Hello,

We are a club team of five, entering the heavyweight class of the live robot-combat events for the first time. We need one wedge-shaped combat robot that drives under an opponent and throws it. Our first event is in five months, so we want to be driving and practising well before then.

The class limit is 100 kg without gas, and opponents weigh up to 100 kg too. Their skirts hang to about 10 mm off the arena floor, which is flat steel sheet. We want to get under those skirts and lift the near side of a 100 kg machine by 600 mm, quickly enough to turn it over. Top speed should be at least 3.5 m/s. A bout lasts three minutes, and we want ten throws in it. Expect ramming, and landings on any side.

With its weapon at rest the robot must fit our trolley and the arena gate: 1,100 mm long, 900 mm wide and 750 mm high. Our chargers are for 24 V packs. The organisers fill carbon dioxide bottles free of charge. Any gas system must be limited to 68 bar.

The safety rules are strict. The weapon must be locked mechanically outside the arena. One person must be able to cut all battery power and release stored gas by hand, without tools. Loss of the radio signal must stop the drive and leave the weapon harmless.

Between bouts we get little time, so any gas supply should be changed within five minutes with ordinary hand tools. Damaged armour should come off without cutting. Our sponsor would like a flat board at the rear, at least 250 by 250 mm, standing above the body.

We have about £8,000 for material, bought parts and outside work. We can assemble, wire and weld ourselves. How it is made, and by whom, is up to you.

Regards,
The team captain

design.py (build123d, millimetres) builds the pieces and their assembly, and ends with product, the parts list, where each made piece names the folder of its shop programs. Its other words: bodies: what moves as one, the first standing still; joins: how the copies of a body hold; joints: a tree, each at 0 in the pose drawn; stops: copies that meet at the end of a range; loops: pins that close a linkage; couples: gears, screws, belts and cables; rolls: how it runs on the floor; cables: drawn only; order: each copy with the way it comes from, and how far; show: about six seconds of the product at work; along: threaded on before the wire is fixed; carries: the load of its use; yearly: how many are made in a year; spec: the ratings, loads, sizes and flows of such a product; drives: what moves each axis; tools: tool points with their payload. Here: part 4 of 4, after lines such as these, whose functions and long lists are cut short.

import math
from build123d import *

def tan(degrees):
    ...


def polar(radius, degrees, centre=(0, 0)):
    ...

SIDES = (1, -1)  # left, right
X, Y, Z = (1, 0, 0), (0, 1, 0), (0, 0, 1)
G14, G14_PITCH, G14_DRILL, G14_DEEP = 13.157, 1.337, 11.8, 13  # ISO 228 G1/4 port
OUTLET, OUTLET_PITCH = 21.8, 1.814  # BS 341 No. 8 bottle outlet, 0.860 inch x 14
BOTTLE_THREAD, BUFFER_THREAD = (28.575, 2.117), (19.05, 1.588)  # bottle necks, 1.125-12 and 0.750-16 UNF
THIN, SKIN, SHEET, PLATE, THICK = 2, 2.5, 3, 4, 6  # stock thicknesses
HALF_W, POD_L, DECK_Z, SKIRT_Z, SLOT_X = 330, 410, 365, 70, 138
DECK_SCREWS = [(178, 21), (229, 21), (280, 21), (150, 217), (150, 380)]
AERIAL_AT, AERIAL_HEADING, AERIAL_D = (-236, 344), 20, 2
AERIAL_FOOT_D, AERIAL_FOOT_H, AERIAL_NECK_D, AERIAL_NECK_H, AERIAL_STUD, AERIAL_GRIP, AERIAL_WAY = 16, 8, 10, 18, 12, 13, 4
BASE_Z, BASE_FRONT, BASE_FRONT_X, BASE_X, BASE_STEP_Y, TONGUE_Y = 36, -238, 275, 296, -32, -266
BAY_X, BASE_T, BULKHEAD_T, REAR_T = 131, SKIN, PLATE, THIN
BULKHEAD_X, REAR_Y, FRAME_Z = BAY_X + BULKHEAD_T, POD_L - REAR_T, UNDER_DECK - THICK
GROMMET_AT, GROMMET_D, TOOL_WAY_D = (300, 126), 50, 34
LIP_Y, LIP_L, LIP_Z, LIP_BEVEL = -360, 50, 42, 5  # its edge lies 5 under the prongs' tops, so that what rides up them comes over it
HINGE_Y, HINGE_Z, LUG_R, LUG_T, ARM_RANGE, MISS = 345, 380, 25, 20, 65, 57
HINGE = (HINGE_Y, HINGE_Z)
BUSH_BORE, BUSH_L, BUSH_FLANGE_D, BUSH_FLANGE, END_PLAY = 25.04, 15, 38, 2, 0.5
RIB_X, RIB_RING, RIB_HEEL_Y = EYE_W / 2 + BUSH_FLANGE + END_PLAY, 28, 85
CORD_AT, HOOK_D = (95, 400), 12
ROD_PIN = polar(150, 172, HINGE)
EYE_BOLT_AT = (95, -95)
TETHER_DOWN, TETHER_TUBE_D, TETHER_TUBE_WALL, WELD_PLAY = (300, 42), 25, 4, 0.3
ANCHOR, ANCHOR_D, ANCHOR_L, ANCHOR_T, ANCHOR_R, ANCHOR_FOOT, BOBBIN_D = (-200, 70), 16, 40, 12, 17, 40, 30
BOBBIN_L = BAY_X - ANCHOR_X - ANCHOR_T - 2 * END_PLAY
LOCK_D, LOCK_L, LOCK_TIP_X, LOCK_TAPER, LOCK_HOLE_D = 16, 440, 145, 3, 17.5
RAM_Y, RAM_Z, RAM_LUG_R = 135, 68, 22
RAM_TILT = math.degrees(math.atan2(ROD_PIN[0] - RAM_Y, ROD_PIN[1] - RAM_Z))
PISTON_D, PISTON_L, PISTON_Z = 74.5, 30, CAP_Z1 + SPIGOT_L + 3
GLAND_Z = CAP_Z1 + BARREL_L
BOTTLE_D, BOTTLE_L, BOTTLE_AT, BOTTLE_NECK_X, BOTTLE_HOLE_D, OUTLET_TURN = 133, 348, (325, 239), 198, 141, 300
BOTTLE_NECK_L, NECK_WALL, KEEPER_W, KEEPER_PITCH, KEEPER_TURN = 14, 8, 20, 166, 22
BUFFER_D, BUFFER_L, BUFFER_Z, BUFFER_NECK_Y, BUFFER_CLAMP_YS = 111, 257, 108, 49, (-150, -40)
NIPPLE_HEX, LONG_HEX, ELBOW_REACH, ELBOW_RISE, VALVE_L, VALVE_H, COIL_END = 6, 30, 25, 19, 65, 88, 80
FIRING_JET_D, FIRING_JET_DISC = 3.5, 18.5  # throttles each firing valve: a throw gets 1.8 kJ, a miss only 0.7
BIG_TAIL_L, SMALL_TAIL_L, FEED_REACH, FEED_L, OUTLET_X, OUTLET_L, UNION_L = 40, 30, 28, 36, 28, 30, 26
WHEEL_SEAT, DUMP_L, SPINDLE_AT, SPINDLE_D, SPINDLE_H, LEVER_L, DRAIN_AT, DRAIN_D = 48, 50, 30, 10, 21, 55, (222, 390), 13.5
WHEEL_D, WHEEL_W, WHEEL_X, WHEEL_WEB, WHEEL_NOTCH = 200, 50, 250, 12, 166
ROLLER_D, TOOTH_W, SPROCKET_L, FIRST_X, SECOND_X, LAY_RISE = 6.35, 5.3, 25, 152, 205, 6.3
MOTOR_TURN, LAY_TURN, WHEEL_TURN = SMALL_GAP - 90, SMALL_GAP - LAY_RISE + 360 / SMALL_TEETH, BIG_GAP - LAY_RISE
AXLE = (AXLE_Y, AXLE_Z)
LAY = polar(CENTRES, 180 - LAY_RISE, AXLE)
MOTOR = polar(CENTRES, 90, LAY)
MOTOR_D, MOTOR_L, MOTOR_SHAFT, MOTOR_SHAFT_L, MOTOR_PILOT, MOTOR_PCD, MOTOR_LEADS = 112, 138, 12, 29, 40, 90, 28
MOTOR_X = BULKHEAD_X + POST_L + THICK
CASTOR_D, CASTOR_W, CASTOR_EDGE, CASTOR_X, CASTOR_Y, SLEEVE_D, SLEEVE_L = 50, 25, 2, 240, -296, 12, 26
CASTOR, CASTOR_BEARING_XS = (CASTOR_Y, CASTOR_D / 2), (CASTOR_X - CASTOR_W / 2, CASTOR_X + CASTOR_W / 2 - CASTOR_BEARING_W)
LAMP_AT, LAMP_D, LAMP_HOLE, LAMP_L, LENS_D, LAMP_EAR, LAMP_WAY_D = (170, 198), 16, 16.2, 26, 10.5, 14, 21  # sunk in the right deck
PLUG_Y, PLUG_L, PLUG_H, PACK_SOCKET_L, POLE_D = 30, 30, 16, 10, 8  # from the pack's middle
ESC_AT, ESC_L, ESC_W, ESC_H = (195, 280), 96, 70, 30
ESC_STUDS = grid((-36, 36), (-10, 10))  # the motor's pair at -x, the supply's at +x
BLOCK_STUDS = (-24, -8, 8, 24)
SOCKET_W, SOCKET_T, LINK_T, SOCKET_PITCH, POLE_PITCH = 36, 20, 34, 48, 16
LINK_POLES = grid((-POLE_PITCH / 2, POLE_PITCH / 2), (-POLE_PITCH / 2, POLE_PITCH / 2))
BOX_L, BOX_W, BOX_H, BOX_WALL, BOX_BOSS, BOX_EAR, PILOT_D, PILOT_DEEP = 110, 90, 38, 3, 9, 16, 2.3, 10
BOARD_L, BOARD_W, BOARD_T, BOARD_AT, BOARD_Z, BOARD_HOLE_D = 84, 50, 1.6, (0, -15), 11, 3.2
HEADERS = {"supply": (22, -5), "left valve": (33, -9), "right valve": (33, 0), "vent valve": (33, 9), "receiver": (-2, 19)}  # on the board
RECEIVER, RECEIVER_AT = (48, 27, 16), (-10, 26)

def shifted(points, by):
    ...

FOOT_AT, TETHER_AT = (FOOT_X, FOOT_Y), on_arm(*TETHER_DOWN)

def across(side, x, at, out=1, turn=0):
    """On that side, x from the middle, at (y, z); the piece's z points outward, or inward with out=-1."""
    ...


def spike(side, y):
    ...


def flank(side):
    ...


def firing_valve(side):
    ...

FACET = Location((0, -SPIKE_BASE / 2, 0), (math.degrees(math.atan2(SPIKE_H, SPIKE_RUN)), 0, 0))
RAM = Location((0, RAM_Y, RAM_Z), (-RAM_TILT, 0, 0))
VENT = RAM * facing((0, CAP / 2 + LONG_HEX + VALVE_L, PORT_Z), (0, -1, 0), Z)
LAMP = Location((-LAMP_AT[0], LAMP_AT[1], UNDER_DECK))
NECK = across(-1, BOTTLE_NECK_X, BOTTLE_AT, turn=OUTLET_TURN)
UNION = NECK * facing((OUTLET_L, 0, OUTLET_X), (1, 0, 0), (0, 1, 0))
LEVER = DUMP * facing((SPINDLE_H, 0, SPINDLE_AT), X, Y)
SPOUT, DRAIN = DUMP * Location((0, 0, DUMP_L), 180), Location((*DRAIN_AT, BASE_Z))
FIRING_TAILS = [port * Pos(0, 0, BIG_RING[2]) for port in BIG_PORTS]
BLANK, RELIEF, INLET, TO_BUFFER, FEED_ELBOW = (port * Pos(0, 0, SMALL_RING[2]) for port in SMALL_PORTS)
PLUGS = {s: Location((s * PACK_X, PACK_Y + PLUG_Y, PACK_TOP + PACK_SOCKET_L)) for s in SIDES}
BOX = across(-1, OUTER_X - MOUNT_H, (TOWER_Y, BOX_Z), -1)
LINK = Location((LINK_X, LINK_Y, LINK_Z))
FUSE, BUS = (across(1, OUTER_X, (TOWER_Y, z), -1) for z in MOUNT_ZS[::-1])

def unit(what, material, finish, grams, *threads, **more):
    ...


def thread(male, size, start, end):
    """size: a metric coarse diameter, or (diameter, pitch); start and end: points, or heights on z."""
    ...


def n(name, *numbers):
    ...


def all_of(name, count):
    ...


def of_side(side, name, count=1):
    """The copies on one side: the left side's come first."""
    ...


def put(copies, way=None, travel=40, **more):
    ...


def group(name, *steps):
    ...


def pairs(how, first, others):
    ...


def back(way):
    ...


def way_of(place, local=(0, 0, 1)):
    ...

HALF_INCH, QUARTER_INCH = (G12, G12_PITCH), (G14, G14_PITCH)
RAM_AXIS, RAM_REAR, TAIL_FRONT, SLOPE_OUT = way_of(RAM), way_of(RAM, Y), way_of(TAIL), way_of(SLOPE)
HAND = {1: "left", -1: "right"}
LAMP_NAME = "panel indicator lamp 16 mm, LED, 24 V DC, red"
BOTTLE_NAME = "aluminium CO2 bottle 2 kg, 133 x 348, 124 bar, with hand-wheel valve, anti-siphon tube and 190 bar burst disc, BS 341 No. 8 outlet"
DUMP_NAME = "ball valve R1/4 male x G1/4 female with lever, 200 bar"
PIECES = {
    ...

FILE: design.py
    "Dump elbow": unit("elbow hose tail R1/4 male with crimped ferrule, DN6, 225 bar", "steel", "zinc steel", 75, thread(True, QUARTER_INCH, 0, -11)),  # its hose leads the dumped gas out under the floor
    "Port plug": unit("screw plug DIN908 G1/4, steel, hexagon socket 6", "steel", "zinc steel", 16.1, thread(True, QUARTER_INCH, -2, -12)),
    "Big sealing ring": unit("annealed copper washer 21.1 x 26 x 1.5 for G1/2", "copper", "copper", 2.4),
    "Small sealing ring": unit("annealed copper washer 13.3 x 18 x 1.5 for G1/4", "copper", "copper", 1.5),
    "Relief valve": unit("pressure relief valve G1/4, set to 68 bar", "brass", "brass", 95, thread(True, QUARTER_INCH, 0, -12)),
    "Dump valve": unit(DUMP_NAME, "steel", "zinc steel", 155, thread(True, QUARTER_INCH, 0, -10), thread(False, QUARTER_INCH, DUMP_L, DUMP_L - G14_DEEP)),
    "Dump lever": unit(DUMP_NAME, "steel", "red paint", 25),
    "Gas bottle": unit(BOTTLE_NAME, "aluminium", "black paint", 2800, thread(False, BOTTLE_THREAD, 0, -18)),
    "Buffer": unit("aluminium CO2 bottle 1.7 litres, 111 x 257, 124 bar", "aluminium", "aluminium", 1500, thread(False, BUFFER_THREAD, 0, -18)),
    "Bottle valve": unit(BOTTLE_NAME, "brass", "brass", 400, thread(True, BOTTLE_THREAD, 0, -16),
                         thread(True, (OUTLET, OUTLET_PITCH), (OUTLET_L, 0, OUTLET_X), (OUTLET_L - 12, 0, OUTLET_X))),
    "Hand wheel": unit(BOTTLE_NAME, "PA6", "black plastic", 22),
    "Bottle union": unit("bottle nut and hose tail BS 341 No. 8 with its washer, DN6", "brass", "brass", 80, thread(False, (OUTLET, OUTLET_PITCH), -11, 0)),
    "Buffer clamp": unit("rubber-lined pipe clamp 111 with an M10 boss", "steel", "zinc steel", 200, thread(False, 10, (BUFFER_Z - BASE_Z, 0, 0), (BUFFER_D / 2 + 1.5, 0, 0))),

    "Battery pack": unit("NiCd battery pack 24 V 3.6 Ah, 20 high-rate C cells in a sleeve, 80 A, 160 A peak, with a 150 A fuse and a keyed socket", "nickel cells", "blue plastic", 1950),
    "Pack plug": unit("keyed two-pole angled battery plug with a latch, 175 A", "PA6", "yellow plastic", 45),
    "Aerial plug": unit("insulated in-line bullet connector with a crimp barrel for 2 mm wire", "brass", "red plastic", 1),
    "Battery strap": unit("hook-and-loop webbing strap 25 mm", "nylon webbing", "black fabric", 14, flexible=True),
    "Speed controller": unit("reversing brushed speed controller 24 V, 100 A, current limit set to 40 A, with fan and failsafe", "aluminium", "black anodised aluminium", 280),
    "Fuse holder": unit("bolt-down fuse holder with two 150 A main fuses, a 5 A and a 1 A branch fuse, 32 V", "PBT", "red plastic", 110),
    "Bus bar": unit("insulated four-stud bus bar 300 A", "PBT", "black plastic", 90),
    "Link socket": unit("keyed panel socket with four 175 A contacts and a charging contact", "PA6", "yellow plastic", 70),
    "Power link": unit("removable power link: four-pole plug bridged by two 16 mm2 loops, 175 A each", "PA6", "yellow plastic", 100),
    "Receiver": unit("radio receiver 40 MHz, 6 channels, 5 V, with failsafe", "ABS", "black plastic", 22),
    "Power lamp": unit(LAMP_NAME, "brass", "nickel", 22.1, thread(True, (LAMP_D, 1), 0, -24)),
    "Lamp lens": unit(LAMP_NAME, "PC", "red plastic", 0.39),
    "Lamp nut": unit(LAMP_NAME, "brass", "nickel", 2.4, thread(False, (LAMP_D, 1), -THIN, -THIN - 2.5)),
}

CHEEKS = ["Arm cheek-1", "Right arm cheek-1"]
BODIES = {
    "chassis": ["Base plate-1"],
    "arm": ["Arm skin-1", "Arm lip-1", "Stop bar-1", "Tether tube-1", "Hinge tube-1", "Ram pin-2", *CHEEKS, *all_of("Arm rib", 2), *n("Pivot bush", 1, 2), *n("Pin washer", 5, 6), "Pin bolt-2", "Pin nut-2"],
    "ram": ["Base cap-1", "Cap O-ring-1", "Barrel-1", "Gland cap-1", "Gland bush-1", "Rod wiper-1", "Nipple-1", "Vent valve-1", "Vent jet-1", *n("Pivot bush", 3, 4),
            *all_of("Tie rod", 4), *all_of("Tie washer", 4), *all_of("Tie nut", 4), *all_of("Valve elbow", 2), *all_of("Firing valve", 2), *all_of("Firing jet", 2), *all_of("Big sealing ring", 2), *all_of("Firing hose tail", 2)],
    "ram rod": ["Piston-1", "Piston seal-1", "Guide ring-1", "Piston rod-1", "Rod eye-1", *n("Pivot bush", 5, 6)],
    "lock bar": ["Lock bar-1", "Lock handle-1"],
    "dump lever": ["Dump lever-1"],
    "hand wheel": ["Hand wheel-1"],
}
JOINTS = [
    {"name": "lock bar", "type": "slide", "on": "chassis", "moves": "lock bar", "at": [-BAY_X, *TETHER_AT], "axis": back(X), "range": [0, LOCK_L], "loose": True},
    {"name": "dump valve", "type": "hinge", "on": "chassis", "moves": "dump lever", "at": list(LEVER.position), "axis": Z, "range": [0, 90], "holds_by": ["Dump valve-1", "Dump lever-1"]},
    {"name": "bottle valve", "type": "hinge", "on": "chassis", "moves": "hand wheel", "at": list(NECK.position), "axis": X, "holds_by": ["Bottle valve-1", "Hand wheel-1"]},
    # The tethers come taut at 47 degrees and halt the arm between 51 (a throw) and 57 (a miss); only without them does the piston reach the gland, at 65
    {"name": "flipper", "type": "hinge", "on": "chassis", "moves": "arm", "at": [0, *HINGE], "axis": back(X), "range": [0, ARM_RANGE], "holds_by": "load"},
    {"name": "ram pivot", "type": "hinge", "on": "chassis", "moves": "ram", "at": [0, RAM_Y, RAM_Z], "axis": back(X)},
    {"name": "ram stroke", "type": "slide", "on": "ram", "moves": "ram rod", "at": [0, *polar(GLAND_Z, 90 - RAM_TILT, (RAM_Y, RAM_Z))], "axis": RAM_AXIS},
]
DRIVES = [{"joint": "ram stroke", "by": ["Barrel-1", "Piston-1"], "rated": 24000, "peak": 24000, "speed": 1000, "brake": False}]  # 55 bar; the ram's lever is 150 shut, 90 open
COUPLES = []

# MIG fillet and open-corner welds
JOINS = [
    *pairs("weld", "Base plate-1", ["Front beam-1", *all_of("Tether lug", 2), *all_of("Fork plate", 2), *all_of("Bulkhead", 2), *n("Cross beam", 1, 2), "Rear wall-1", *all_of("Drive web", 4),
                                   *all_of("Buffer stop", 2)]),
    *pairs("press", "Base plate-1", all_of("Hood nut", 4)), *pairs("press", "Right side wall-1", n("Clinch nut", 3, 4, 5, 6)), *pairs("press", "Side wall-1", n("Clinch nut", 7, 8)), ["Lock bar-1", "Lock handle-1", "press"], ["Right prong flank-1", "Lock grommet-1", "snap"],
    *[[stop, pad, "glue"] for stop, pad in zip(all_of("Buffer stop", 2), all_of("Buffer pad", 2))],
    *pairs("weld", "Rear wall-1", [*all_of("Bulkhead", 2), "Cross beam-3", "Rear deck-1", "Link bracket-1", "Tail bracket-1", *all_of("Deck frame", 2), *all_of("Rear skid", 2)]),
    *[[lug, beam, "weld"] for lug in all_of("Ram lug", 2) for beam in n("Cross beam", 1, 2)],
    *pairs("weld", "Cross beam-3", all_of("Hinge lug", 2)), *pairs("weld", "Front beam-1", all_of("Fork leg", 4)), ["Prong top-2", "Prong patch-1", "weld"],
    *pairs("weld", "Arm skin-1", [*CHEEKS, *all_of("Arm rib", 2), "Arm lip-1"]), *pairs("weld", "Hinge tube-1", all_of("Arm rib", 2)),
    *[[c, other, "weld"] for c in CHEEKS for other in ("Arm lip-1", "Stop bar-1", "Tether tube-1")], *pairs("weld", "Tether tube-1", all_of("Arm rib", 2)),
    *pairs("press", "Hinge tube-1", n("Pivot bush", 1, 2)), *pairs("press", "Base cap-1", n("Pivot bush", 3, 4)), *pairs("press", "Rod eye-1", n("Pivot bush", 5, 6)),
    *pairs("press", "Gland cap-1", ["Gland bush-1", "Rod wiper-1"]), *pairs("press", "Left deck-1", all_of("Clinch nut", 2)), ["Aerial foot-1", "Aerial-1", "glue"], ["Aerial-1", "Aerial plug-1", "crimp"],
    *pairs("snap", "Piston-1", ["Piston seal-1", "Guide ring-1"]),
    *pairs("clamp", "Buffer-1", all_of("Buffer clamp", 2)),
    ["Power lamp-1", "Lamp lens-1", "glue"],  # potted in its bezel, as sold
    ["Link socket-1", "Power link-1", "press"],  # the link is held by its sprung contacts, the pack plugs by their latches, and all pull out by hand
    ["Radio box-1", "Receiver-1", "glue"],  # by foam tape
]

WELD_STEPS, FRAME_STEPS, PACK_STEPS, DRIVE_STEPS, POD_STEPS = [], [], [], [], []
for s in SIDES:
    hand, out, inward = HAND[s], (s, 0, 0), (-s, 0, 0)
    one, two = (lambda name: of_side(s, name)[0]), (lambda name: of_side(s, name, 2))
    deck, facets, screws = f"{hand.title()} deck-1", of_side(s, "Spike facet", 8), of_side(s, "Housing screw", 6)
    wall, prong_flank = ("Side wall-1", "Prong flank-1") if s > 0 else ("Right side wall-1", "Right prong flank-1")
    posts = all_of("Short keeper post" if s > 0 else "Long keeper post", 2)
    lay_rings, wheel_rings, roller_rings = (list(zip(two(f"{name} bearing outer ring"), two(f"{name} bearing inner ring"))) for name in ("Layshaft", "Wheel", "Roller"))
    key_way, motor_key_way, set_screw_way = way_of(across(s, 0, LAY, turn=LAY_TURN), X), *(way_of(across(s, 0, MOTOR, turn=MOTOR_TURN), w) for w in (X, Y))

    BODIES[f"{hand} wheel"] = [one("Wheel hub"), one("Wheel"), one("Wheel sprocket"), *two("Wheel bearing outer ring"), *of_side(s, "Hub bolt", 4), *of_side(s, "Hub washer", 4), *of_side(s, "Hub nut", 4)]
    BODIES[f"{hand} layshaft"] = [*map(one, ("Layshaft", "Layshaft big sprocket", "Layshaft small sprocket", "Short spacer", "Long spacer")), *two("Layshaft key"), *two("Layshaft bearing inner ring")]
    BODIES[f"{hand} motor"] = [*map(one, ("Motor rotor", "Motor key", "Motor sprocket", "Set screw"))]
    BODIES[f"{hand} roller"] = [one("Roller"), *two("Roller bearing outer ring")]
    JOINTS += [{"name": f"{hand} {name}", "type": "hinge", "on": "chassis", "moves": f"{hand} {name}", "at": [s * x, *at], "axis": X}
               for name, x, at in (("wheel", WHEEL_X, AXLE), ("layshaft", SECOND_X, LAY), ("motor", MOTOR_X, MOTOR), ("roller", CASTOR_X, CASTOR))]
    COUPLES += [{"follows": f"{hand} layshaft", "drive": f"{hand} wheel", "between": [one("Layshaft small sprocket"), one("Wheel sprocket")], "belt": two("Chain")[1]},
                {"follows": f"{hand} motor", "drive": f"{hand} layshaft", "between": [one("Motor sprocket"), one("Layshaft big sprocket")], "belt": two("Chain")[0]}]
    DRIVES += [{"joint": f"{hand} wheel", "by": [one("Motor case"), one("Motor rotor")], "rated": 17, "peak": 17, "speed": 2390, "brake": False}]  # 2.24 N m at 40 A, the controller's limit, 8.03 to 1

    JOINS += [
        *pairs("weld", one("Bulkhead"), [*all_of("Cross beam", 3), one("Deck frame"), *two("Drive web"), *of_side(s, "Motor post", 4), *posts]),
        *pairs("weld", wall, [deck, prong_flank, *two("Skirt angle"), one("Wall rib"), one("Corner strip"), *facets[:4]]), *pairs("weld", wall if s > 0 else "Bottle door-1", facets[4:]),
        *pairs("weld", one("Wall rib"), [deck, two("Skirt angle")[0]]),
        *pairs("press", one("Outer plate"), of_side(s, "Skirt nut", 4)), *pairs("press", one("Corner strip"), of_side(s, "Corner nut", 3)),
        *pairs("weld", one("Prong top"), [deck, prong_flank, one("Prong inner wall"), one("Prong nose")]),
        *pairs("weld", one("Prong inner wall"), [one("Prong strut"), one("Prong foot")]), [one("Prong strut"), one("Prong nose"), "weld"],
        *[[facets[k], other, "weld"] for k in range(8) for other in (facets[k // 4 * 4 + (k + 1) % 4], two("Spike cap")[k // 4])],
        *pairs("weld", one("Fork plate"), two("Fork leg")),
        *pairs("press", one("Layshaft"), two("Layshaft bearing inner ring")), *pairs("press", one("Wheel hub"), two("Wheel bearing outer ring")),
        *pairs("press", one("Roller"), two("Roller bearing outer ring")), *pairs("snap", one("Bulkhead"), [one("Bulkhead grommet"), one("Bottle liner")]),
        [*two("Hood half"), "weld"], *pairs("glue", one("Hood pad"), two("Hood half")),
        [one("Bulkhead"), one("Battery foam"), "glue"], ["Base plate-1", one("Battery mat"), "glue"],
        *pairs("tie", one("Battery pack"), two("Battery strap")),  # hook-and-loop straps
        [one("Battery pack"), one("Pack plug"), "press"],
    ]

    WELD_STEPS += [
        put(one("Bulkhead"), out), put([*of_side(s, "Motor post", 4), *posts], out), put(two("Drive web"), out), put(one("Tether lug"), Z),
        group(f"{hand} fork", put(one("Fork plate")), put(two("Fork leg"), back(Z))), put(f"@{hand} fork", back(Y)),
    ]
    FRAME_STEPS += [
        group(f"{hand} roller", put(one("Roller")), put(list(roller_rings[0]), inward), put(one("Roller sleeve"), out), put(list(roller_rings[1]), out)),
        put(f"@{hand} roller", back(Y), 60), put(one("Roller bolt"), out, 60), put(one("Roller nut"), inward),
        put(one("Tether bobbin"), Z, 60), put(one("Tether pin"), inward, 45),
        put([one("Bulkhead grommet"), one("Bottle liner")], out), put(one("Speed controller"), out), put(of_side(s, "Controller screw", 4), out),
        put(two("Bearing housing")[0], out), put(screws[:3], inward, 20),
        put(one("Axle"), out), put(two("Axle washer")[0], inward, 30), put(two("Axle nut")[0], inward, 30),
    ]
    DRIVE_STEPS += [
        group(f"{hand} layshaft", put(one("Layshaft")), put(two("Layshaft key"), key_way, 20), put(one("Layshaft big sprocket"), inward, 50), put(one("Short spacer"), inward),
              put(one("Layshaft small sprocket"), out, 120), put(one("Long spacer"), out, 100), put(list(lay_rings[0]), inward), put(list(lay_rings[1]), out)),
        put(f"@{hand} layshaft", out, 180),
        group(f"{hand} wheel", put(one("Wheel hub")), put(list(wheel_rings[0]), inward), put(one("Hub spacer"), out, 70), put(list(wheel_rings[1]), out),
              put(one("Wheel sprocket"), inward), put(one("Wheel"), out, 60), put(of_side(s, "Hub bolt", 4), inward, 80), put(of_side(s, "Hub washer", 4), out), put(of_side(s, "Hub nut", 4), out)),
        put(f"@{hand} wheel", out, 140), put(one("Axle spacer"), out, 60),
        group(f"{hand} motor", put([one("Motor case"), one("Motor rotor")]), put(one("Motor plate"), inward), put(of_side(s, "Motor screw", 4), inward),
              put(one("Motor key"), motor_key_way, 8), put(one("Motor sprocket"), inward), put(one("Set screw"), set_screw_way, 15)),
        put(f"@{hand} motor", out, 180), put(of_side(s, "Post washer", 4), out, 150), put(of_side(s, "Post screw", 4), out, 170),
        put(two("Chain"), in_place="threaded"),
        group(f"{hand} outer plate", put(one("Outer plate")), put(of_side(s, "Skirt nut", 4), inward), put(two("Bearing housing")[1], inward), put(screws[3:], out),
              *([put(["Fuse holder-1", "Bus bar-1"], inward), put(all_of("Terminal screw", 4), inward), put(of_side(s, "Tower nut", 4), out)] if s > 0 else
                [put(all_of("Box mount", 4), inward), put(of_side(s, "Tower nut", 4), out), put("@radio box", inward), put(all_of("Box screw", 4), inward, 50)])),
        put(f"@{hand} outer plate", out, 100), put(of_side(s, "Web bolt", 4), out),
        *[put(of_side(s, "Web nut", 4)[k:k + 2], path=[[-s * 20, 0, 0], *then]) for k, then in ((0, [[0, -260, 0]]), (2, [[0, 0, 120], [s * 100, 0, 0]]))],
        put(two("Axle washer")[1], out), put(two("Axle nut")[1], out),
    ]
    PACK_STEPS += [
        put(one("Battery mat"), out, 80), put(one("Battery foam"), out, 80), put(one("Battery pack"), Z, 200), put(two("Battery strap"), in_place="tied"), put(two("Strap screw"), path=[[-s * 15, 0, 0], [0, 0, 300]]),
        group(f"{hand} hood", put(two("Hood half")[0]), put(two("Hood half")[1], back(Y)), put(one("Hood pad"), out, 60)), put(f"@{hand} hood", Z, 170), put(two("Hood screw"), Z, 170), put(one("Pack plug"), Z),
    ]
    POD_STEPS += [
        *[group(f"{hand} spike {k + 1}", put(two("Spike cap")[k]), *[put(facets[4 * k + i], way_of(spike(s, 0) * Rot(0, 0, 90 * i) * FACET)) for i in range(4)]) for k in range(2)],
        group(f"{hand} corner", put(one("Corner strip")), put(of_side(s, "Corner nut", 3), back(Y))),
        group(f"{hand} pod", put(wall), put(f"@{hand} spike 1", out), put(two("Skirt angle"), inward), put(one("Wall rib"), inward), put(f"@{hand} corner", inward),
              put(deck, Z), put(prong_flank, back(Y)), put(one("Prong top"), SLOPE_OUT),
              group(f"{hand} inner wall", put(one("Prong inner wall")), put([one("Prong foot"), one("Prong strut")], out)), put(f"@{hand} inner wall", inward), put(one("Prong nose"), back(Y)),
              *([put("@left spike 2", out), put(all_of("Clinch nut", 2), back(Z)), put(n("Clinch nut", 7, 8), inward)] if s > 0 else
                [put(n("Clinch nut", 3, 4, 5, 6), inward), put("Prong patch-1", SLOPE_OUT), put("Lock grommet-1", way_of(flank(s))), put("Aerial foot-1", Z), put("Aerial nut-1", back(Z)), put("Aerial-1", Z),
                 put("Aerial plug-1", back(Z))])),
        put(f"@{hand} pod", path=[[0, 0, 20], [s * 20, 0, 0], [0, 0, 400]]), put(of_side(s, "Deck screw", len(DECK_SCREWS)), Z), put(one("Foot screw"), back(Z), 20),
        put(of_side(s, "Skirt screw", 4), out, 50), put(of_side(s, "Corner screw", 3), Y),
    ]

YOKE_WAY = [0, *polar(30, KEEPER_TURN)]
ORDER = [
    put("Base plate-1"), put(all_of("Hood nut", 4), back(Z)), put("Front beam-1", back(Z)), put(n("Cross beam", 1, 2), Z), put(all_of("Ram lug", 2), Z, 60), put(all_of("Buffer stop", 2), Z, 60),
    *WELD_STEPS,
    put("Cross beam-3", Y, 60), put(all_of("Hinge lug", 2), Z, 60), put("Rear wall-1", Y), put(all_of("Deck frame", 2), Z), put("Rear deck-1", Z), put("Link bracket-1", Z, 100),
    put(["Tail bracket-1", *all_of("Rear skid", 2)], Y),
    *FRAME_STEPS,
    put([*all_of("Arm buffer", 2), *all_of("Eye bolt", 2)], Z), put(all_of("Floor nut", 4), back(Z), 20), put("Buffer pad-1", back(Y)), put("Buffer pad-2", Y),
    group("buffer", put("Buffer-1"), put("Buffer clamp-2", Y, 120), put("Buffer clamp-1", back(Y), 90), put("Buffer adaptor-1", Y), put("Buffer block-1", Y),
          put(n("Big sealing ring", 3, 4), Z), put(n("Firing hose tail", 3, 4), Z), put("Small sealing ring-1", back(X)), put("Port plug-1", back(X))),
    put("@buffer", Z, 350), put(n("Clamp screw", 1, 2), back(Z), 20),
    put("Bottle keeper-1", path=[[15, 0, 0], [0, 0, 250]]), put(n("Keeper screw", 1, 2), X, 200),
    group("manifold", put("Manifold-1"), put("Small sealing ring-2", X), put("Relief valve-1", X), put(["Dump valve-1", "Dump lever-1"], Y), put("Dump elbow-1", Y)),
    put("@manifold", path=[[30, 0, 0], [0, 0, 80]]), put(all_of("Manifold screw", 2), back(X)),
    put(n("Small sealing ring", 3, 4), back(Z)), put(["Inlet hose tail-1", "Outlet hose tail-1"], back(Z)), put("Small sealing ring-5", X, 20), put("Feed elbow-1", path=[[14, 0, 0], [0, 0, 300]]),
    put("Dump hose tail-1", Z), put("Dump nut-1", back(Z), 20),
    put("Link socket-1", Z, 100), put(all_of("Socket screw", 2), Z, 100), put(all_of("Socket nut", 2), path=[[0, 0, -26], [100, 0, 0]]),
    put(["Power lamp-1", "Lamp lens-1"], Z), put("Lamp nut-1", path=[[0, 0, -24], [-100, 0, 0]]),
    *PACK_STEPS,
    group("piston", put("Piston-1"), put("Piston seal-1", back(RAM_AXIS)), put("Guide ring-1", RAM_AXIS), put("Piston rod-1", RAM_AXIS)),
    group("gland", put("Gland cap-1"), put("Gland bush-1", RAM_AXIS), put("Rod wiper-1", RAM_AXIS)),
    group("rod eye", put("Rod eye-1"), put("Pivot bush-5", X), put("Pivot bush-6", back(X))),
    # A firing valve goes on its elbow first, and the two turn into the cap together, clear of the barrel; the vent valve turns behind them, on its long nipple
    *[group(f"valve {k}", put(f"Valve elbow-{k}"), *[put(f"{name}-{k}", RAM_AXIS) for name in ("Firing valve", "Firing jet")]) for k in (1, 2)],
    group("ram", put("Base cap-1"), put("Pivot bush-3", X), put("Pivot bush-4", back(X)), put("Cap O-ring-1", RAM_AXIS), put("@valve 1", X), put("@valve 2", back(X)),
          put(all_of("Big sealing ring", 2), RAM_AXIS), put(all_of("Firing hose tail", 2), RAM_AXIS),
          put("Nipple-1", RAM_REAR), put("Vent valve-1", RAM_REAR), put("Vent jet-1", RAM_REAR),
          put("Barrel-1", RAM_AXIS, 130), put("@piston", RAM_AXIS, 200), put("@gland", RAM_AXIS, 70), put(all_of("Tie rod", 4), RAM_AXIS, 280),
          put(all_of("Tie washer", 4), RAM_AXIS), put(all_of("Tie nut", 4), RAM_AXIS), put("@rod eye", RAM_AXIS)),
    group("ribs", put("Hinge tube-1"), put("Arm rib-1", X, 100), put("Arm rib-2", back(X), 100), put("Tether tube-1", X, 160)),
    group("flipper", put("Arm skin-1"), put("@ribs", back(Z), 100), put("Arm lip-1", back(Z)), put(CHEEKS[0], X), put(CHEEKS[1], back(X)), put("Stop bar-1", back(Z)),
          put("Pivot bush-1", X), put("Pivot bush-2", back(X)), put("@ram", back(RAM_AXIS), 100),
          put("Ram pin-2", back(X), 160), put("Pin washer-6", back(X), 110), put("Pin bolt-2", back(X), 180),
          *[put(name, path=[[40, 0, 0], [0, 200, -120]]) for name in ("Pin washer-5", "Pin nut-2")]),
    put("@flipper", Z, 400), put("Hinge pin-1", X, 270), *[put(f"{name}-{k}", (s, 0, 0)) for s, k in zip(SIDES, (1, 2)) for name in ("Pin washer", "Pin screw")],
    put("Ram pin-1", back(X), 300), put("Pin washer-4", back(X), 300), put("Pin bolt-1", back(X), 350), put("Pin washer-3", X, 300), put("Pin nut-1", X, 300),
    group("radio box", put("Radio box-1"), put(["Valve board-1", "Receiver-1"], X), put(all_of("Board screw", 4), X), put("Radio box lid-1", X), put(all_of("Lid screw", 4), X)),
    *DRIVE_STEPS,
    *POD_STEPS,
    # Bottle, keeper and union go in through the door, as they do between fights
    put(["Gas bottle-1", "Bottle valve-1", "Hand wheel-1"], back(X), 560), put("Neck keeper-1", path=[YOKE_WAY, [-200, 0, 0]]), put(n("Keeper screw", 3, 4), back(X), 200),
    put("Bottle union-1", path=[[0, *polar(14, OUTLET_TURN)], [-160, 0, 0]]),
    group("door", put("Bottle door-1"), put("@right spike 2", back(X))), put("@door", back(X)), put(n("Thumb screw", 3, 4, 5, 6), back(X)),
    group("tail", put("Tail plate-1"), put(["Tail strap-1", *all_of("Rib packer", 6)], back(TAIL_FRONT)), put(all_of("Tail screw", 5), TAIL_FRONT), put(all_of("Tail nut", 5), back(TAIL_FRONT)),
          put(all_of("Tail rib", 2), back(TAIL_FRONT)), put(all_of("Rib bolt", 2), TAIL_FRONT), put(all_of("Rib nut", 2), back(TAIL_FRONT), 50)),
    put("@tail", X, 260), put(all_of("Tail bolt", 4), back(TAIL_FRONT), 60), put(all_of("Tail bolt nut", 4), TAIL_FRONT, 20),
    group("lock bar", put("Lock bar-1"), put("Lock handle-1", Z, 60)), put("@lock bar", back(X), LOCK_L),
    put("Power link-1", Z, 100), put("Hatch-1", Z), put(all_of("Thumb screw", 2), Z),
    put("Side hatch-1", X), put(n("Thumb screw", 7, 8), X),
]


# ---- Cables and hoses
def point(place, x=0, y=0, z=0):
    return tuple((place * Pos(x, y, z)).position)


def cable(d, finish, *way_points, ends_on="chassis", carried=1):
    """Straight runs from corner to corner, joined by bends of 3.2 diameters; its last points may ride on another body."""
    knots = [Vector(p) for p in way_points]
    ways = [(b - a).normalized() for a, b in zip(knots, knots[1:])]
    through = [(knots[0], ways[0])]
    for knot, before, after in zip(knots[1:], ways, ways[1:]):
        lead = 3.2 * d * tan(before.get_angle(after) / 2)
        through += [(knot - before * lead, before), (knot + after * lead, after)]
    through += [(knots[-1], ways[-1])]
    bodies = ["chassis"] * (len(through) - carried) + [ends_on] * carried
    return {"d": d, "finish": finish, "through": [[body, [round(v, 2) for v in at], [round(v, 4) for v in way]] for body, (at, way) in zip(bodies, through)]}


def pack_lead(side, pole):
    """From a pack's pin out through its plug; pole is 1 for plus, -1 for minus."""
    return [point(PLUGS[side], -pole * POLE_PITCH / 2, y, PLUG_H / 2) for y in (POLE_D / 2, PLUG_L)]


def bay(dy, dz):
    """A run across the bay from left to right, so far off the middle of the grommets."""
    return [(s * LANE_X, GROMMET_AT[0] + dy, GROMMET_AT[1] + dz) for s in SIDES]


def to_end(end, way, lead):
    """The last straight run to a terminal that points that way."""
    return tuple(v + lead * w for v, w in zip(end, way)), end


def stud(side, number):
    """A speed controller's terminal: 0 and 1 go to the motor, 2 is minus, 3 is plus. The right one is the left one turned over."""
    y, z = ESC_STUDS[number]
    return side * (BULKHEAD_X + ESC_H - 4), ESC_AT[0] + y, ESC_AT[1] + side * z


def to_controller(side, number):
    return to_end(stud(side, number), (side, 0, 0), POWER_LEAD)


def to_block(block, number):
    return to_end(point(block, BLOCK_STUDS[number], 0, 20), back(X), POWER_LEAD)


def to_link(number):
    return to_end(point(LINK, *LINK_POLES[number], -23), back(Z), POWER_LEAD)


def to_tab(block, along):
    """A small terminal in the lower or upper side of the fuse holder or bus bar: the side that faces the other one."""
    way = 1 if block is FUSE else -1
    return to_end(point(block, along, 11 * way, 9), (0, 0, -way), 14)


def out_of_box(at, x, to_y=None):
    """From a header or the receiver toward the lid, then rearward through the loom slot."""
    return at, (x, *at[1:]), (x, to_y or LOOM_Y, at[2])


def header(name, pin=0):
    x, y = shifted([HEADERS[name]], BOARD_AT)[0]
    return point(BOX, x, y + pin, BOARD_Z + BOARD_T)


def to_coil(valve, lead):
    return [point(valve, 10, COIL_END + y, VALVE_L / 2) for y in (lead, 0)]


def to_tail(tail, lead=30):
    return [point(tail, z=SMALL_TAIL_L + z) for z in (lead, 0)]


def to_elbow(place, lead=30):
    return [point(place, FEED_L + x, 0, FEED_REACH) for x in (lead, 0)]


RED, BLACK, GREY, HOSE = "red rubber", "black rubber", "grey plastic", "stainless steel"
POWER, TWIN, SIGNAL, FEED, FIRING, CORD, TETHER = 8, 3.6, 2.4, 11, 18, 8, 18  # diameters
LOOM_Y, LANE_X, POWER_LEAD, RIB_SIDE, TETHER_X = 250, 166, 27, RIB_X + THICK, 110
CHANNELS = [point(BOX, RECEIVER_AT[0] + RECEIVER[0] / 2 - 4, RECEIVER_AT[1] + y, BOX_WALL + RECEIVER[2]) for y in (-11, -6, -1, 8)]

# Rails. 24 V, 7.2 Ah, 160 A and 320 A peak: each pack behind its 150 A fuse, through its own loop of the power link (the stop: pulled, it cuts everything) to the fuse holder,
#        where the two meet; from there a 150 A fuse to each controller; minus on the bus bar; 16 mm2 cable. With the link out, its socket takes the charger's plug, a pole for each pack.
#        24 V, 3 A: from the 5 A branch fuse to the valve board and its own fuse, 0.75 mm2.  5 V, 0.1 A: the valve board's regulator, which feeds the receiver.
#        24 V, 15 mA: from the 1 A branch fuse to the lamp alone, lit while the link is in.
# Loads. Each motor hangs on its speed controller, which limits it to its rated 40 A, feeds its own fan and takes receiver channel 1 or 2 by a servo lead.
#        Both firing valves (channel 3) and the vent valve (channel 4), 0.42 A each, hang on a MOSFET of the board each, by twin cables.
#        The vent valve shuts only while it is fed: with the link out or the signal lost, the ram is open to the air.
# The ties that hold the loom to the plates, and its ring terminals, are left out
CABLES = [
    cable(POWER, RED, *pack_lead(1, 1), (166, 15, 192), (204, 208, 166), (222, 306, 189), (250, 369, 224), *to_link(1)),
    cable(POWER, RED, *pack_lead(-1, 1), (-181, 86, 179), (-184, 268, 136), (-178, 291, 128), *bay(5, -6)[::-1], (177, 309, 126), (265, 374, 225), *to_link(3)),
    cable(POWER, BLACK, *pack_lead(1, -1), (184, 26, 200), (231, 154, 220), *to_block(BUS, 0)),
    cable(POWER, BLACK, *pack_lead(-1, -1), (-169, 31, 192), (-181, 270, 126), (-178, 281, 123), *bay(-5, -6)[::-1], (180, 287, 131), (215, 235, 201), *to_block(BUS, 3)),
    cable(POWER, RED, *to_link(0)[::-1], (245, 328, 235), (232, 230, 314), *to_block(FUSE, 3)),
    cable(POWER, RED, *to_link(2)[::-1], (261, 331, 233), (235, 249, 284), (232, 213, 314), *to_block(FUSE, 2)),
    cable(POWER, RED, *to_block(FUSE, 1)[::-1], (233, 188, 324), *to_controller(1, 3)),
    cable(POWER, RED, *to_block(FUSE, 0)[::-1], (230, 174, 317), (202, 247, 213), (178, 297, 141), *bay(5, 4), (-193, 268, 173), (-199, 239, 238), *to_controller(-1, 3)),
    cable(POWER, BLACK, *to_block(BUS, 1)[::-1], (232, 188, 228), *to_controller(1, 2)),
    cable(POWER, BLACK, *to_block(BUS, 2)[::-1], (218, 216, 204), (187, 261, 158), *bay(-5, 4), (-194, 262, 164), (-208, 236, 234), (-200, 232, 275), *to_controller(-1, 2)),
    *[cable(POWER, finish, *[(s * (MOTOR_X + MOTOR_LEADS), y, stud(s, k)[2] + MOTOR[1] - ESC_AT[1]) for y in (MOTOR[0] + MOTOR_D / 2 + 10, stud(s, k)[1] + 8)], stud(s, k))
      for s in SIDES for k, finish in enumerate(("blue rubber", "yellow rubber"))],

    cable(TWIN, BLACK, *to_tab(BUS, 28)[::-1], (280, 228, 253), (270, 352, 231), *to_end(point(LINK, z=-23), back(Z), 20)),
    cable(SIGNAL, RED, *to_tab(FUSE, -16)[::-1], (269, 184, 278), (182, 259, 173), (156, 277, 149), (137, 285, 137), (-137, 285, 136), (-153, 276, 150), (-181, 250, 208), (-214, 246, 256), *out_of_box(header("supply", 2), -241)[::-1]),
    cable(SIGNAL, BLACK, *to_tab(BUS, 16)[::-1], (273, 211, 251), (202, 255, 187), (164, 275, 148), (135, 284, 134), (-139, 283, 134), (-160, 276, 153), (-195, 248, 236), (-206, 242, 246), *out_of_box(header("supply", -2), -241)[::-1]),
    cable(TWIN, BLACK, *to_tab(FUSE, 0)[::-1], (273, 197, 284), (203, 250, 197), (157, 281, 150), (137, 288, 139), (-139, 288, 139), (-151, 284, 150), (-168, 256, 218), (-171, 241, 290), *to_end(point(LAMP, z=-LAMP_L), back(Z), 13)),

    cable(SIGNAL, BLACK, *to_tab(BUS, 0)[::-1], (281, 191, 256), *to_tab(FUSE, 8)),
    cable(SIGNAL, GREY, *to_end((145, ESC_AT[0] + ESC_L / 2 - 2, ESC_AT[1]), Y, 9)[::-1], (156, 277, 199), (141, 292, 145), (136, 293, 141), (-137, 291, 141), (-157, 272, 165), (-186, 253, 211), (-241, 255, 290), *out_of_box(CHANNELS[1], -244)[::-1]),
    cable(SIGNAL, GREY, *to_end((-145, ESC_AT[0] + ESC_L / 2 - 2, ESC_AT[1]), Y, 9)[::-1], (-240, 255, 299), *out_of_box(CHANNELS[2], -246)[::-1]),
    cable(SIGNAL, GREY, *out_of_box(header("receiver"), -241)[:2], *out_of_box(CHANNELS[0], -241)[1::-1]),
    cable(1.2, "white plastic", *out_of_box(CHANNELS[3], -239), (-236, 260, 317), (-236, 341, 328), *to_end((*AERIAL_AT, DECK_Z - AERIAL_STUD - 14), back(Z), 8)),
    cable(TWIN, BLACK, *out_of_box(header("left valve"), -246), (-220, 258, 207), (-177, 282, 168), (-143, 299, 146), (-127, 304, 142), (62, 328, 143), (70, 323, 143), *to_coil(firing_valve(1), 40), ends_on="ram", carried=2),
    cable(TWIN, BLACK, *out_of_box(header("right valve"), -246), (-219, 256, 214), (-154, 289, 152), (-136, 296, 143), (-77, 303, 143), (-69, 298, 144), *to_coil(firing_valve(-1), 40), ends_on="ram", carried=2),
    cable(TWIN, BLACK, *out_of_box(header("vent valve"), -246), (-214, 253, 212), (-185, 288, 125), (-173, 293, 116), (-106, 307, 103), (-68, 304, 90), *[point(VENT, 0, 60, VALVE_L / 2 - z) for z in (46, 16)], ends_on="ram", carried=2),

    # Hoses of convoluted PTFE in stainless braid, 100 bar: bottle to manifold, manifold to buffer, dump valve to the floor, buffer to each firing valve
    cable(FEED, HOSE, *[point(UNION, z=UNION_L + z) for z in (0, 25)], (-212, 389, 93), (154, 364, 141), (172, 355, 155), (193, 274, 233), *to_tail(INLET)),
    cable(FEED, HOSE, *to_tail(TO_BUFFER)[::-1], (162, 257, 231), (128, 190, 184), *to_elbow(FEED_ELBOW, 15)),
    cable(FEED, HOSE, *to_elbow(SPOUT)[::-1], *to_tail(DRAIN)),
    *[cable(FIRING, HOSE, *[point(on_block, z=BIG_TAIL_L + z) for z in (0, 25)], (s * 50, 44, 325), *[point(on_valve, z=BIG_TAIL_L + z) for z in (85, 0)], ends_on="ram", carried=2)
      for s, on_valve, on_block in zip(SIDES, FIRING_TAILS[:2], FIRING_TAILS[2:])],

    # Two elastic cords, 330 long when free, pull the arm shut: 70 N each when shut, 150 N when open
    *[cable(CORD, "black fabric", (s * EYE_BOLT_AT[0], EYE_BOLT_AT[1] + 3, BASE_Z + 35), (s * (RIB_SIDE + 22), CORD_AT[0] - 8, CORD_AT[1] - 10), (s * RIB_SIDE, *CORD_AT), ends_on="arm", carried=2) for s in SIDES],

    # Two tethers of 18 mm three-strand nylon (65 kN), 544 from bobbin to tube, take the 0.7 kJ of a missed throw at 13 kN each, a fifth of their strength.
    # Stretched for good by 5 %, and at the relief valve's 68 bar, they still halt the arm at 61 degrees, 7 mm of stroke short of the gland.
    # They come ready spliced: the upper eye is choked round the tether tube, the lower one goes on its bobbin. An elastic sleeve gathers their slack; only the rope between the eyes is drawn
    *[cable(TETHER, "white fabric", (s * (BAY_X - END_PLAY - BOBBIN_L / 2), ANCHOR[0] + BOBBIN_D / 2, ANCHOR[1]), (s * TETHER_X, -120, 82), (s * TETHER_X, 48, 82), (s * TETHER_X, 48, 260),
            (s * TETHER_X, *polar(TETHER_TUBE_D / 2, 13, TETHER_AT)), ends_on="arm") for s in SIDES],
]

# The pit gear (cradle, charger, covers for tips and spikes) is no part of the robot and is left off
product = {
    "name": "Wedge combat robot with a CO2 flipper",
    "yearly": 1,
    "pieces": PIECES,
    "bodies": BODIES,
    "joins": JOINS,
    "joints": JOINTS,
    "loops": [{"between": ["ram rod", "arm"], "at": [0, *ROD_PIN], "axis": X}],
    "stops": [{"joint": "flipper", "at": 0, "between": ["Stop bar-1", "Arm buffer-1"]}, {"joint": "flipper", "at": ARM_RANGE, "between": ["Piston-1", "Gland cap-1"]}],
    "couples": COUPLES,
    "drives": DRIVES,
    "tools": [{"on": "Arm lip-1", "at": [0, LIP_Y + 15, LIP_Z], "payload_kg": 100}],
    "rolls": {"along": back(Y), "wheels": [[f"{HAND[s]} {name.lower()}", of_side(s, name)[0]] for name in ("Wheel", "Roller") for s in SIDES]},
    "carries": [{"on": ["Arm lip-1"], "newtons": 1000}],
    "cables": CABLES,
    "order": ORDER,
    "show": [{"move": {"lock bar": LOCK_L}, "seconds": 0.8}, {"move": {"roll": 700}, "seconds": 1.3}, {"move": {"flipper": MISS}, "seconds": 0.4}, {"move": {"flipper": 0}, "seconds": 1},
             {"move": {"roll": 0}, "seconds": 1.3}, {"move": {"flipper": MISS}, "seconds": 0.4}, {"move": {"flipper": 0}, "seconds": 1}, {"move": {"lock bar": 0}, "seconds": 0.8}],
    "spec": {"grams": 98000, "volts": 24, "loads": [{"in": copy, "bar": 68} for copy in ("Barrel-1", "Buffer block-1", "Manifold-1")],
             "flows": [{"of": "CO2", "bar": 55, "in": point(FIRING_TAILS[0], z=BIG_TAIL_L - 3), "out": point(RAM, z=PISTON_Z - 5), "bore": FIRING_JET_D}]},
}
